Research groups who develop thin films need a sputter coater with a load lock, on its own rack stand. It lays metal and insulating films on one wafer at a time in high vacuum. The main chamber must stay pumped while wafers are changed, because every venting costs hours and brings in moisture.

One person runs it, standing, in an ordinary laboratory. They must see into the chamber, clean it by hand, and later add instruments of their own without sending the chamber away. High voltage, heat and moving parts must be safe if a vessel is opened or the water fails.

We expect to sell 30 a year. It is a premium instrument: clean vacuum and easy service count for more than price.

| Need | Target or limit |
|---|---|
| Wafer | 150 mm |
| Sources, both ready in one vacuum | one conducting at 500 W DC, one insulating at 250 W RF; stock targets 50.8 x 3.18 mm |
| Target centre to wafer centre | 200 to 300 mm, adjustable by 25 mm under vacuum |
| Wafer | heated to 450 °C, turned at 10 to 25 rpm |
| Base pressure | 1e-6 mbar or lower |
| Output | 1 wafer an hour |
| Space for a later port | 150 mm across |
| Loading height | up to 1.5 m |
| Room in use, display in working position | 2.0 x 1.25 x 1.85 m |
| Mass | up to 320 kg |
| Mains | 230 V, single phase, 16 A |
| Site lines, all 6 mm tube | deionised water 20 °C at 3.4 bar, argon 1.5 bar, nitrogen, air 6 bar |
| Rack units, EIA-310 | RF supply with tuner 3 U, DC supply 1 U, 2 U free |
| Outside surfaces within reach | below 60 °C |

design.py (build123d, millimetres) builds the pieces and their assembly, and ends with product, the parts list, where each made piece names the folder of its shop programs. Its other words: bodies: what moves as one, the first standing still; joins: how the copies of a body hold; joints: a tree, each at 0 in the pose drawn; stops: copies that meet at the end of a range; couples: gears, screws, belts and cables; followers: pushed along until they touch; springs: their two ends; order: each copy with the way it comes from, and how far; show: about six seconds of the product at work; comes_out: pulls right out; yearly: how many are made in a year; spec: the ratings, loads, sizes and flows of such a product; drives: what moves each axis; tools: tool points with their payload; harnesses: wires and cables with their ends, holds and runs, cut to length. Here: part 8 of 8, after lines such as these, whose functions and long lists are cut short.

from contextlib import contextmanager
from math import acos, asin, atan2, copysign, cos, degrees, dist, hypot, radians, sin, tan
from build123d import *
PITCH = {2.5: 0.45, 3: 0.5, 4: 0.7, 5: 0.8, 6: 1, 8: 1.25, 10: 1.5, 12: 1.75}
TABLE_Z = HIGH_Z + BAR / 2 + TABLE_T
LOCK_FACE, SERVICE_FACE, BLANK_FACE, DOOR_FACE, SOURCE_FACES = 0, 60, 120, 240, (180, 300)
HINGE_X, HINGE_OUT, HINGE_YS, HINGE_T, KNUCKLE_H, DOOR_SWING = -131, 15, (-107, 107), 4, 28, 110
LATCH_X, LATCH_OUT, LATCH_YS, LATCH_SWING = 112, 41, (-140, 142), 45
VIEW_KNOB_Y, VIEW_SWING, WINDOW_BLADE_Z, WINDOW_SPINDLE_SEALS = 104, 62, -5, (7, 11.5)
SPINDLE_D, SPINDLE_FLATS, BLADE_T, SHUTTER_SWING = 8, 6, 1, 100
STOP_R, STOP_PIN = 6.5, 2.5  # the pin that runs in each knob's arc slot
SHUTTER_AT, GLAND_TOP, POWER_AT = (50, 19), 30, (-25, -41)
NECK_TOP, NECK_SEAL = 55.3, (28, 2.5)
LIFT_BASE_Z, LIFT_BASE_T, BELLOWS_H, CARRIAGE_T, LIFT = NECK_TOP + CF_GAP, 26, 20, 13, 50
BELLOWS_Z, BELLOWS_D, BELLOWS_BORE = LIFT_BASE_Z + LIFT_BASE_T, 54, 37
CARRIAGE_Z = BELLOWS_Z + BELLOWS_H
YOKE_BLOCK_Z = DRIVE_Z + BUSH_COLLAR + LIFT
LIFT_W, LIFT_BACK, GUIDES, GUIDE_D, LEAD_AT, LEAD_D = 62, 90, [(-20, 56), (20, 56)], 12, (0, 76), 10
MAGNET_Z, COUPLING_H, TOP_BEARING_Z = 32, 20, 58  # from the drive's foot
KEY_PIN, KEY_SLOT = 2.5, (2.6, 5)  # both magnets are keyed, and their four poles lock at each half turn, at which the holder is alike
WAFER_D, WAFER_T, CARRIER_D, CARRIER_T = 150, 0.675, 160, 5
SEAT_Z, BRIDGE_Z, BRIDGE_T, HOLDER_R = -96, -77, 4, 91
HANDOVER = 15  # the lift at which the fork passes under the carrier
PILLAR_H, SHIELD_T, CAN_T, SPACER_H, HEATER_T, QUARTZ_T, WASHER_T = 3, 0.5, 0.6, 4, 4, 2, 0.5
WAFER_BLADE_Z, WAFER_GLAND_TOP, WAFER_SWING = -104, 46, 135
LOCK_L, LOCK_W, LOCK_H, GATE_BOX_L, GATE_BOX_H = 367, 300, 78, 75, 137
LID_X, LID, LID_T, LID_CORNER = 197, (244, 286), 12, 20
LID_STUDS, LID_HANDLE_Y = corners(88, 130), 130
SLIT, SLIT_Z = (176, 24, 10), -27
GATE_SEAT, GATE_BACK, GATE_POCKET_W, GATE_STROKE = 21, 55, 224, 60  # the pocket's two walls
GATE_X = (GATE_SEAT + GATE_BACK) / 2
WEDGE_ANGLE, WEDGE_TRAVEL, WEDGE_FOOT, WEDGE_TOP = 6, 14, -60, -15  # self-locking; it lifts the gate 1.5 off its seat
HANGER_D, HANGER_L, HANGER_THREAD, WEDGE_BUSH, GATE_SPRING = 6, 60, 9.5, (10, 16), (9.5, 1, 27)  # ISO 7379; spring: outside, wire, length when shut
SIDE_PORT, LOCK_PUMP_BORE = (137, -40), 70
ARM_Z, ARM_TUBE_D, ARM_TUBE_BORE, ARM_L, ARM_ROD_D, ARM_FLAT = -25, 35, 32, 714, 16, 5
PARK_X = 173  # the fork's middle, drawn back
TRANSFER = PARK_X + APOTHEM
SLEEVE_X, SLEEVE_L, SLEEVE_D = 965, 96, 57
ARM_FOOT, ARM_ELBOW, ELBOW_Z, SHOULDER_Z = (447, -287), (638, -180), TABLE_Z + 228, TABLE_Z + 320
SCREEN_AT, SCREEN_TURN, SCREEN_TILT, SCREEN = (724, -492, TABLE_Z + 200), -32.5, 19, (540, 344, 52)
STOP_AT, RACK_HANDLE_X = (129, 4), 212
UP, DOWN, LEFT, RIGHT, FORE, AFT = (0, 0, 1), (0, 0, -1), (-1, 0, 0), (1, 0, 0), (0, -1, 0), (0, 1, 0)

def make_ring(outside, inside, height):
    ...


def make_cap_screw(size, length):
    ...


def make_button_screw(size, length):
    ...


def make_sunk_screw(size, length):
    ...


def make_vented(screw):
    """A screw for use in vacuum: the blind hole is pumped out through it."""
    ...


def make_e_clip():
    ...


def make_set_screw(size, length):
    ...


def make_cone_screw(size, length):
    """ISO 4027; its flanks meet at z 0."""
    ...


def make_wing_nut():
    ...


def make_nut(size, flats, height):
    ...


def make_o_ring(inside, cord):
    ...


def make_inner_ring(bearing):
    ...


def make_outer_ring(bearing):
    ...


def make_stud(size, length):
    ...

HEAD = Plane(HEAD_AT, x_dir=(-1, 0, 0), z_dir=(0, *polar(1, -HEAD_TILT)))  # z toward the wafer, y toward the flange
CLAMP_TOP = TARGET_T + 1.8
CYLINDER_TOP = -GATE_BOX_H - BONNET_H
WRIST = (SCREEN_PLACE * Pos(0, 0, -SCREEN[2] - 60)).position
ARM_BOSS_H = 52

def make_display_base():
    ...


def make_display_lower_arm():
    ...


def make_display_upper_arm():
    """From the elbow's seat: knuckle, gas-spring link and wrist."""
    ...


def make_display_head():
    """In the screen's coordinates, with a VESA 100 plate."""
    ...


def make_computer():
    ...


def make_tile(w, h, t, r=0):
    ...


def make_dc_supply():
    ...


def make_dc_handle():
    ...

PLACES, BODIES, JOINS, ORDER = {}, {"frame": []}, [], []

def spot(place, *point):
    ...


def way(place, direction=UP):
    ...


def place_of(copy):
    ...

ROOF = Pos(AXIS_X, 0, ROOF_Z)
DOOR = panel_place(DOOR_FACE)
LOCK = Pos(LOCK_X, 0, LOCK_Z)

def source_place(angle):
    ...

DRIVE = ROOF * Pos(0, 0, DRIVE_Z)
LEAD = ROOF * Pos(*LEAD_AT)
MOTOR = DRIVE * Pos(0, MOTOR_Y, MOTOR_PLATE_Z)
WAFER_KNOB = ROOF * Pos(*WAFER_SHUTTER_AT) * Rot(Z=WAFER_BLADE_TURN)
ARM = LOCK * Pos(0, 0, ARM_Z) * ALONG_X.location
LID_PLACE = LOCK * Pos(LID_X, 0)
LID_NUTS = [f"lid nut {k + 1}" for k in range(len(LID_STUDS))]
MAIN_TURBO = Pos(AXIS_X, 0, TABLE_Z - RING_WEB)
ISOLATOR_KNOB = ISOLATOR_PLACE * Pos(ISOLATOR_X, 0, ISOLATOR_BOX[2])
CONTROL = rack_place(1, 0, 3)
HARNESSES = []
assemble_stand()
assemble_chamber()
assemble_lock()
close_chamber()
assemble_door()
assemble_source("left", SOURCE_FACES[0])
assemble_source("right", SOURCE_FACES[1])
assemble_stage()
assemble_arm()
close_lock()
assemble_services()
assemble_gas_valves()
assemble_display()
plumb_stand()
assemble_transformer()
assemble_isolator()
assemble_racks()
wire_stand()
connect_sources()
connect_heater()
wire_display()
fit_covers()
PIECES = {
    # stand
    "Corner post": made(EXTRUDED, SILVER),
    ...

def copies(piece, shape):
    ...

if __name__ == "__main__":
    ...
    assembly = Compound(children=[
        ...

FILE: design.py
        *copies("Controller key", make_tile(11, 12, 1.5, 1)),  # Controller key
        *copies("DC supply", make_dc_supply()),  # DC supply
        *copies("DC switch", make_tile(22, 30, 4, 1)),  # DC switch
        *copies("DC knob", make_ring(18, 0, 13)),  # DC knob
        *copies("DC display", make_tile(40, 14, 0.6)),  # DC display
        *copies("DC handle", make_dc_handle()),  # DC handle
        *copies("Display base", make_display_base()),  # Display base
        *copies("Display lower arm", make_display_lower_arm()),  # Display lower arm
        *copies("Display upper arm", make_display_upper_arm()),  # Display upper arm
        *copies("Display head", make_display_head()),  # Display head
        *copies("Computer", make_computer()),  # Computer
        *copies("Computer screen", make_tile(SCREEN[0] - 12, 294, 0.8)),  # Computer screen
        *copies("Bearing 688 inner", make_inner_ring("688")),  # Bearing 688 inner
        *copies("Bearing 688 outer", make_outer_ring("688")),  # Bearing 688 outer
        *copies("Bearing 6801 inner", make_inner_ring("6801")),  # Bearing 6801 inner
        *copies("Bearing 6801 outer", make_outer_ring("6801")),  # Bearing 6801 outer
        *copies("Bearing 6805 inner", make_inner_ring("6805")),  # Bearing 6805 inner
        *copies("Bearing 6805 outer", make_outer_ring("6805")),  # Bearing 6805 outer
        *copies("Wing nut M5", make_wing_nut()),  # Wing nut M5
        *copies("Thin nut M12", make_nut(12, 18, 6)),  # Thin nut M12
        *copies("Nut M6", make_nut(6, 10, 5.2)),  # Nut M6
        *copies("Washer M8", make_ring(16, 8.4, 1.6)),  # Washer M8
        *copies("Washer M4", make_ring(9, 4.3, 0.8)),  # Washer M4
        *copies("Washer M3", make_ring(7, 3.2, WASHER_T)),  # Washer M3
        *copies("Wave washer M5", make_ring(10, 5.3, 0.5)),  # Wave washer M5
        *copies("E-clip 6", make_e_clip()),  # E-clip 6
        *copies("Stud M5x30", make_stud(5, 30)),  # Stud M5x30
        *copies("Black screw M4x8", make_button_screw(4, 8)),  # Black screw M4x8
        *copies("Button screw M3x4", make_button_screw(3, 4)),  # Button screw M3x4
        *copies("Button screw M3x6", make_button_screw(3, 6)),  # Button screw M3x6
        *copies("Button screw M4x10", make_button_screw(4, 10)),  # Button screw M4x10
        *copies("Button screw M5x12", make_button_screw(5, 12)),  # Button screw M5x12
        *copies("Button screw M5x18", make_button_screw(5, 18)),  # Button screw M5x18
        *copies("Button screw M5x20", make_button_screw(5, 20)),  # Button screw M5x20
        *copies("Button screw M6x12", make_button_screw(6, 12)),  # Button screw M6x12
        *copies("Button screw M6x14", make_button_screw(6, 14)),  # Button screw M6x14
        *copies("Button screw M6x16", make_button_screw(6, 16)),  # Button screw M6x16
        *copies("Button screw M8x20", make_button_screw(8, 20)),  # Button screw M8x20
        *copies("Cap screw M3x8", make_cap_screw(3, 8)),  # Cap screw M3x8
        *copies("Cap screw M4x10", make_cap_screw(4, 10)),  # Cap screw M4x10
        *copies("Cap screw M4x12", make_cap_screw(4, 12)),  # Cap screw M4x12
        *copies("Cap screw M4x16", make_cap_screw(4, 16)),  # Cap screw M4x16
        *copies("Cap screw M4x20", make_cap_screw(4, 20)),  # Cap screw M4x20
        *copies("Cap screw M5x10", make_cap_screw(5, 10)),  # Cap screw M5x10
        *copies("Cap screw M5x12", make_cap_screw(5, 12)),  # Cap screw M5x12
        *copies("Cap screw M5x16", make_cap_screw(5, 16)),  # Cap screw M5x16
        *copies("Cap screw M5x20", make_cap_screw(5, 20)),  # Cap screw M5x20
        *copies("Cap screw M6x12", make_cap_screw(6, 12)),  # Cap screw M6x12
        *copies("Cap screw M6x16", make_cap_screw(6, 16)),  # Cap screw M6x16
        *copies("Cap screw M6x20", make_cap_screw(6, 20)),  # Cap screw M6x20
        *copies("Cap screw M6x25", make_cap_screw(6, 25)),  # Cap screw M6x25
        *copies("Cap screw M6x35", make_cap_screw(6, 35)),  # Cap screw M6x35
        *copies("Cap screw M8x30", make_cap_screw(8, 30)),  # Cap screw M8x30
        *copies("Cap screw M8x35", make_cap_screw(8, 35)),  # Cap screw M8x35
        *copies("Cap screw M8x55", make_cap_screw(8, 55)),  # Cap screw M8x55
        *copies("Dowel 2.5x6", make_ring(STOP_PIN, 0, 6)),  # Dowel 2.5x6
        *copies("Dowel 2.5x16", make_ring(KEY_PIN, 0, 16)),  # Dowel 2.5x16
        *copies("Dowel 5x12", make_ring(5, 0, 12)),  # Dowel 5x12
        *copies("Dowel 5x18", make_ring(5, 0, 18)),  # Dowel 5x18
        *copies("Dowel 5x30", make_ring(5, 0, 30)),  # Dowel 5x30
        *copies("Dowel 6x45", make_ring(6, 0, 45)),  # Dowel 6x45
        *copies("O-ring 5.5x1.5", make_o_ring(5.5, 1.5)),  # O-ring 5.5x1.5
        *copies("O-ring 6x1.5", make_o_ring(6, 1.5)),  # O-ring 6x1.5
        *copies("O-ring 14x1.5", make_o_ring(14, 1.5)),  # O-ring 14x1.5
        *copies("O-ring 16x1.5", make_o_ring(16, 1.5)),  # O-ring 16x1.5
        *copies("O-ring 16x2.5", make_o_ring(16, 2.5)),  # O-ring 16x2.5
        *copies("O-ring 18x2.5", make_o_ring(18, 2.5)),  # O-ring 18x2.5
        *copies("O-ring 28x2.5", make_o_ring(28, 2.5)),  # O-ring 28x2.5
        *copies("O-ring 36x2.5", make_o_ring(36, 2.5)),  # O-ring 36x2.5
        *copies("O-ring 51x1.5", make_o_ring(51, 1.5)),  # O-ring 51x1.5
        *copies("O-ring 64x2.5", make_o_ring(64, 2.5)),  # O-ring 64x2.5
        *copies("O-ring 247x3.53", make_o_ring(247, 3.53)),  # O-ring 247x3.53
        *copies("Set screw M2.5x3", make_set_screw(2.5, 3)),  # Set screw M2.5x3
        *copies("Set screw M3x4", make_set_screw(3, 4)),  # Set screw M3x4
        *copies("Set screw M4x6", make_set_screw(4, 6)),  # Set screw M4x6
        *copies("Set screw M6x10", make_cone_screw(6, 10)),  # Set screw M6x10
        *copies("Sunk screw M4x12", make_sunk_screw(4, 12)),  # Sunk screw M4x12
        *copies("Sunk screw M5x14", make_sunk_screw(5, 14)),  # Sunk screw M5x14
        *copies("Sunk screw M6x16", make_sunk_screw(6, 16)),  # Sunk screw M6x16
        *copies("Sunk screw M6x20", make_sunk_screw(6, 20)),  # Sunk screw M6x20
        *copies("Vented button screw M3x6", make_vented(make_button_screw(3, 6))),  # Vented button screw M3x6
        *copies("Vented button screw M3x25", make_vented(make_button_screw(3, 25))),  # Vented button screw M3x25
        *copies("Vented button screw M4x6", make_vented(make_button_screw(4, 6))),  # Vented button screw M4x6
        *copies("Vented button screw M5x10", make_vented(make_button_screw(5, 10))),  # Vented button screw M5x10
        *copies("Vented cap screw M2.5x5", make_vented(make_cap_screw(2.5, 5))),  # Vented cap screw M2.5x5
        *copies("Vented cap screw M3x8", make_vented(make_cap_screw(3, 8))),  # Vented cap screw M3x8
        *copies("Vented cap screw M3x16", make_vented(make_cap_screw(3, 16))),  # Vented cap screw M3x16
        *copies("Vented cap screw M3x25", make_vented(make_cap_screw(3, 25))),  # Vented cap screw M3x25
        *copies("Vented cap screw M6x12", make_vented(make_cap_screw(6, 12))),  # Vented cap screw M6x12
        *copies("Vented cap screw M6x25", make_vented(make_cap_screw(6, 25))),  # Vented cap screw M6x25
        *copies("Vented sunk screw M3x10", make_vented(make_sunk_screw(3, 10))),  # Vented sunk screw M3x10
    ])


def hinge(name, on, place, axis=UP, **more):
    return {"name": name, "type": "hinge", "on": on, "moves": more.pop("moves", name), "at": spot(place), "axis": way(place, axis), **more}


def slide(name, on, place, axis, stroke, **more):
    return {**hinge(name, on, place, axis, **more), "type": "slide", "range": [0, stroke]}


def stops(joint, *ends):
    return [{"joint": joint, "at": at, "between": list(pair)} for at, *pair in ends]


NUT_OFF = 12 * 360
LEFT_HEAD = source_place(SOURCE_FACES[0]) * HEAD.location
SHUTTERS = [  # joint, on, place, axis, swing, knob, stop pin, what rubs on its O-ring
    ("window shutter", "door", DOOR * Pos(0, VIEW_KNOB_Y, 8), UP, VIEW_SWING, "Window knob-1", "Dowel 2.5x6-1", ["O-ring 5.5x1.5-1", "Door-1"]),
    ("left shutter", "frame", source_place(SOURCE_FACES[0]) * Pos(*SHUTTER_AT, 15), DOWN, SHUTTER_SWING, "Source knob-1", "Dowel 2.5x6-2", ["O-ring 5.5x1.5-3", "Source gland-1"]),
    ("right shutter", "frame", source_place(SOURCE_FACES[1]) * Pos(*SHUTTER_AT, 15), DOWN, SHUTTER_SWING, "Source knob-2", "Dowel 2.5x6-3", ["O-ring 5.5x1.5-5", "Source gland-2"]),
    ("wafer shutter", "frame", WAFER_KNOB * Pos(0, 0, 25), UP, WAFER_SWING, "Wafer knob-1", "Dowel 2.5x6-4", ["O-ring 5.5x1.5-7", "Wafer gland-1"]),
]

product = {
    "name": "Modular hexagonal PVD coater with load lock",
    "yearly": 30,
    "pieces": {name: piece if "bought" in piece else {"folder": name.lower().replace(" ", "_"), **piece} for name, piece in PIECES.items()},
    "bodies": BODIES,
    "joins": JOINS,
    "joints": [
        slide("lift", "frame", ROOF * Pos(*GUIDES[0], CARRIAGE_Z), UP, LIFT, moves="carriage"),
        hinge("hand wheel", "frame", LEAD * Pos(0, 0, YOKE_BLOCK_Z + 2.5), DOWN, range=[0, 360 * LIFT / PITCH[LEAD_D]]),
        hinge("rotation", "carriage", DRIVE * Pos(0, 0, MAGNET_Z), moves="stage"),
        hinge("motor", "carriage", MOTOR),
        slide("gate", "frame", LOCK * Pos(GATE_X, 0, CYLINDER_TOP), DOWN, GATE_STROKE),
        slide("gate plate", "gate", place_of("Wedge bush-1"), UP, WEDGE_TRAVEL),
        slide("transfer", "frame", ARM * Pos(0, 0, SLEEVE_X), DOWN, TRANSFER, moves="arm", after={"gate": GATE_STROKE, "lift": HANDOVER}),
        *[hinge(name, on, place, axis, range=[0, swing], holds_by=rubs) for name, on, place, axis, swing, _, _, rubs in SHUTTERS],
        hinge("door", "frame", DOOR * Pos(HINGE_X, 0, HINGE_OUT), FORE, range=[0, DOOR_SWING], after={"lower latch": LATCH_SWING, "upper latch": LATCH_SWING}),
        *[hinge(name, "door", DOOR * Pos(LATCH_X, y, LATCH_OUT), AFT, range=[0, LATCH_SWING], holds_by=[f"Wave washer M5-{k}", f"Latch lever-{k}"])
          for k, name, y in zip((1, 2), ("lower latch", "upper latch"), LATCH_YS)],
        *[{**hinge(name, "frame", LID_PLACE * Pos(*at, LID_T)), "type": "screw", "pitch": PITCH[5], "range": [0, NUT_OFF], "comes_out": True}
          for name, at in zip(LID_NUTS, LID_STUDS)],
        slide("lid", "frame", LID_PLACE, UP, 60, comes_out=True, after=dict.fromkeys(LID_NUTS, NUT_OFF)),
        slide("stop button", "frame", CONTROL * Pos(*STOP_AT), DOWN, 4, holds_by=["Stop button-1", "Stop body-1"]),
        hinge("isolator", "frame", ISOLATOR_KNOB, range=[0, 90], holds_by=["Isolator knob-1", "Isolator-1"]),
        hinge("lower arm", "frame", Pos(*ARM_FOOT, TABLE_Z + ARM_BOSS_H), range=[-45, 15], holds_by=["Display lower arm-1", "Display base-1"]),
        hinge("upper arm", "lower arm", Pos(*ARM_ELBOW, ELBOW_Z), range=[-10, 50], holds_by=["Display upper arm-1", "Display lower arm-1"]),
        hinge("display", "upper arm", Pos(WRIST), range=[-5, 55], holds_by=["Display head-1", "Display upper arm-1"]),
    ],
    "stops": [
        *stops("lift", (0, "Guide bush-1", "Lift base-1"), (LIFT, "Guide bush-1", "Lift top-1")),
        *stops("gate", (0, "Gate pad-5", "Gate cover-1"), (GATE_STROKE, "Gate piston-1", "Gate cylinder-1")),
        *stops("gate plate", (0, "Gate-1", "Lock body-1"), (WEDGE_TRAVEL, "Shoulder screw-1", "Gate wedge-1")),
        *stops("transfer", (0, "Sleeve bush-2", "Tube cap-1"), (TRANSFER, "Sleeve bush-1", "Stop collar-1")),
        *stops("door", (0, "Door-1", "Door panel-1"), (DOOR_SWING, "Hinge leaf-1", "Hinge base-1")),
        *[stop for name, _, _, _, swing, knob, pin, _ in SHUTTERS for stop in stops(name, (0, knob, pin), (swing, knob, pin))],
    ],
    "couples": [
        {"follows": "lift", "drive": "hand wheel", "ratio": PITCH[LEAD_D] / 360, "between": ["Lift nut-1", "Lift screw-1"]},
        {"follows": "rotation", "drive": "motor", "between": ["Stage pulley-1", "Motor pulley-1"], "belt": "Belt-1"},
    ],
    "followers": [{"joint": "gate plate", "between": ["Gate pad-5", "Gate cover-1"], "toward": 1}],
    "springs": [
        {"copy": "Bellows-1", "from": ["frame", spot(ROOF, 0, 0, BELLOWS_Z)], "to": ["carriage", spot(ROOF, 0, 0, CARRIAGE_Z)]},
        *[{"copy": f"Gate spring-{k}", "from": ["gate", spot(place)], "to": ["gate plate", spot(place, 0, 0, GATE_SPRING[2])]}
          for k, place in enumerate(PLACES["Gate spring"], 1)],
    ],

    "drives": [
        {"joint": "motor", "by": ["Motor case-1", "Motor shaft-1"], "rated": 0.4, "peak": 0.55, "speed": 504, "brake": False},  # 28 rpm at the stage
        {"joint": "gate", "by": ["Gate cylinder-1", "Gate piston-1"], "rated": 1560, "peak": 1870, "speed": 50, "brake": False},  # 5 and 6 bar
    ],
    "tools": [
        {"on": "Carrier-1", "at": spot(ROOF, 0, 0, SEAT_Z), "payload_kg": 0.5},
        {"on": "Fork-1", "at": spot(LOCK, PARK_X, 0, ARM_Z - ARM_FLAT), "payload_kg": 0.5},
    ],
    # Supply: 230 V 16 A through the isolator and its breaker; the stop button drops the contactor. Frame, chamber and chassis are earthed.
    #   before the contactor, on a 6.3 A fuse: control supply (24 V 20 A) and computer
    #   after it, on a 10 A fuse: scroll pump, RF generator, match controller, DC supply; and the heater's transformer by its fused relay
    # 48 V 18.6 A from that transformer: through the cut-out on the stage flange to the heater; the thermocouple reports to the board
    # 24 V, fused on the control board: both turbos, stepper driver, index sensor, valves, gauges and the interlock chain
    #   the stop button also cuts the stepper, exhausts the gate's cylinder, shuts the foreline valves and stops the turbos
    #   the chamber's vacuum switch frees the argon valves and, by a relay on the board, the stepper driver;
    #   the flow and conductivity switches after it free the heater and both sputter supplies
    #   the gate has air only with both vessels under 10 mbar, when nothing on them can be open, and with the lid on and the arm home;
    #   without air its wedge keeps it shut
    # Sputter power: DC supply to the left source, generator through the matching network to the right one
    # Deionised water, in series: top plate, right source, left source, flow switch, conductivity switch
    # Argon: flow controller, gas manifold, a valve for each source. Nitrogen: a vent valve and a relief valve on each vessel. Air: gate
    "harnesses": HARNESSES,
    "order": ORDER,
    "show": [
        {"move": {"gate": GATE_STROKE, "hand wheel": 360 * HANDOVER / PITCH[LEAD_D]}, "seconds": 0.6},
        {"move": {"transfer": TRANSFER}, "seconds": 1},
        {"move": {"transfer": 0}, "seconds": 1},
        {"move": {"gate": 0, "hand wheel": 360 * LIFT / PITCH[LEAD_D]}, "seconds": 1},
        {"move": {"left shutter": SHUTTER_SWING, "right shutter": SHUTTER_SWING, "wafer shutter": WAFER_SWING, "window shutter": VIEW_SWING}, "seconds": 0.5},
        {"move": {"motor": 540}, "seconds": 1.1, "steady": True},
        {"move": {"lower latch": LATCH_SWING, "upper latch": LATCH_SWING}, "seconds": 0.4},
        {"move": {"door": 100}, "seconds": 1},
    ],
    "spec": {
        "grams": 265000,
        "volts": 230, "watts": 3350, "mbar": 5e-7, "wafer": WAFER_D, "rpm": 28, "range_c": [20, 500],
        "vacuum": ["Chamber frame-1", "Lock body-1"],
        "hot": {"Heater element-1": 950, "Heater feedthrough-1": 55, "Heater transformer-1": 55},
        "flows": [
            *[{"of": "water", "bar": 3.4, "in": spot(inlet, 0, 0, 46), "out": spot(outlet, 0, 0, 46), "bore": 3.5} for inlet,
              outlet in zip(PLACES["Quick coupling"][::2], PLACES["Quick coupling"][1::2])],
            {"of": "water", "bar": 3.4, "in": spot(place_of("Tube fitting-7"), 0, 0, 4), "out": spot(place_of("Tube fitting-8"), 0, 0, 4), "bore": 3.5},
            {"of": "argon", "bar": 0.1, "in": spot(PLACES["Gas union"][0], 0, 0, 22), "out": spot(LEFT_HEAD, 0, 0, CLAMP_TOP + 1), "bore": 1.5},
            {"of": "nitrogen", "bar": 1, "in": spot(LOCK, GATE_BOX_L - 8, 0, SLIT_Z), "out": spot(LOCK, 8, 0, SLIT_Z), "open": {"gate": GATE_STROKE},
             "shut": {"gate": 0}, "bore": 20},
        ],
        "mates": [
            ["Carrier-1", "wafer pocket 150"],
            ["Stage neck-1", "CF40 flange", spot(ROOF, 0, 0, NECK_TOP), list(UP)],
            ["Cathode-1", "gun seat 50.8", spot(LEFT_HEAD), way(LEFT_HEAD)],
            ["Main turbo-1", "ISO-F100 flange", spot(MAIN_TURBO), list(UP)],
            ["Lock body-1", "KF25 port", spot(LOCK, SIDE_PORT[0], -LOCK_W / 2, SIDE_PORT[1]), list(FORE)],
            ["Gas manifold-1", "surface mount 1.125 base", spot(place_of("Gas valve-1")), list(DOWN)],
            ["Control panel-1", "rack 19"],
            ["Display head-1", "VESA 100"],
        ],
    },
}
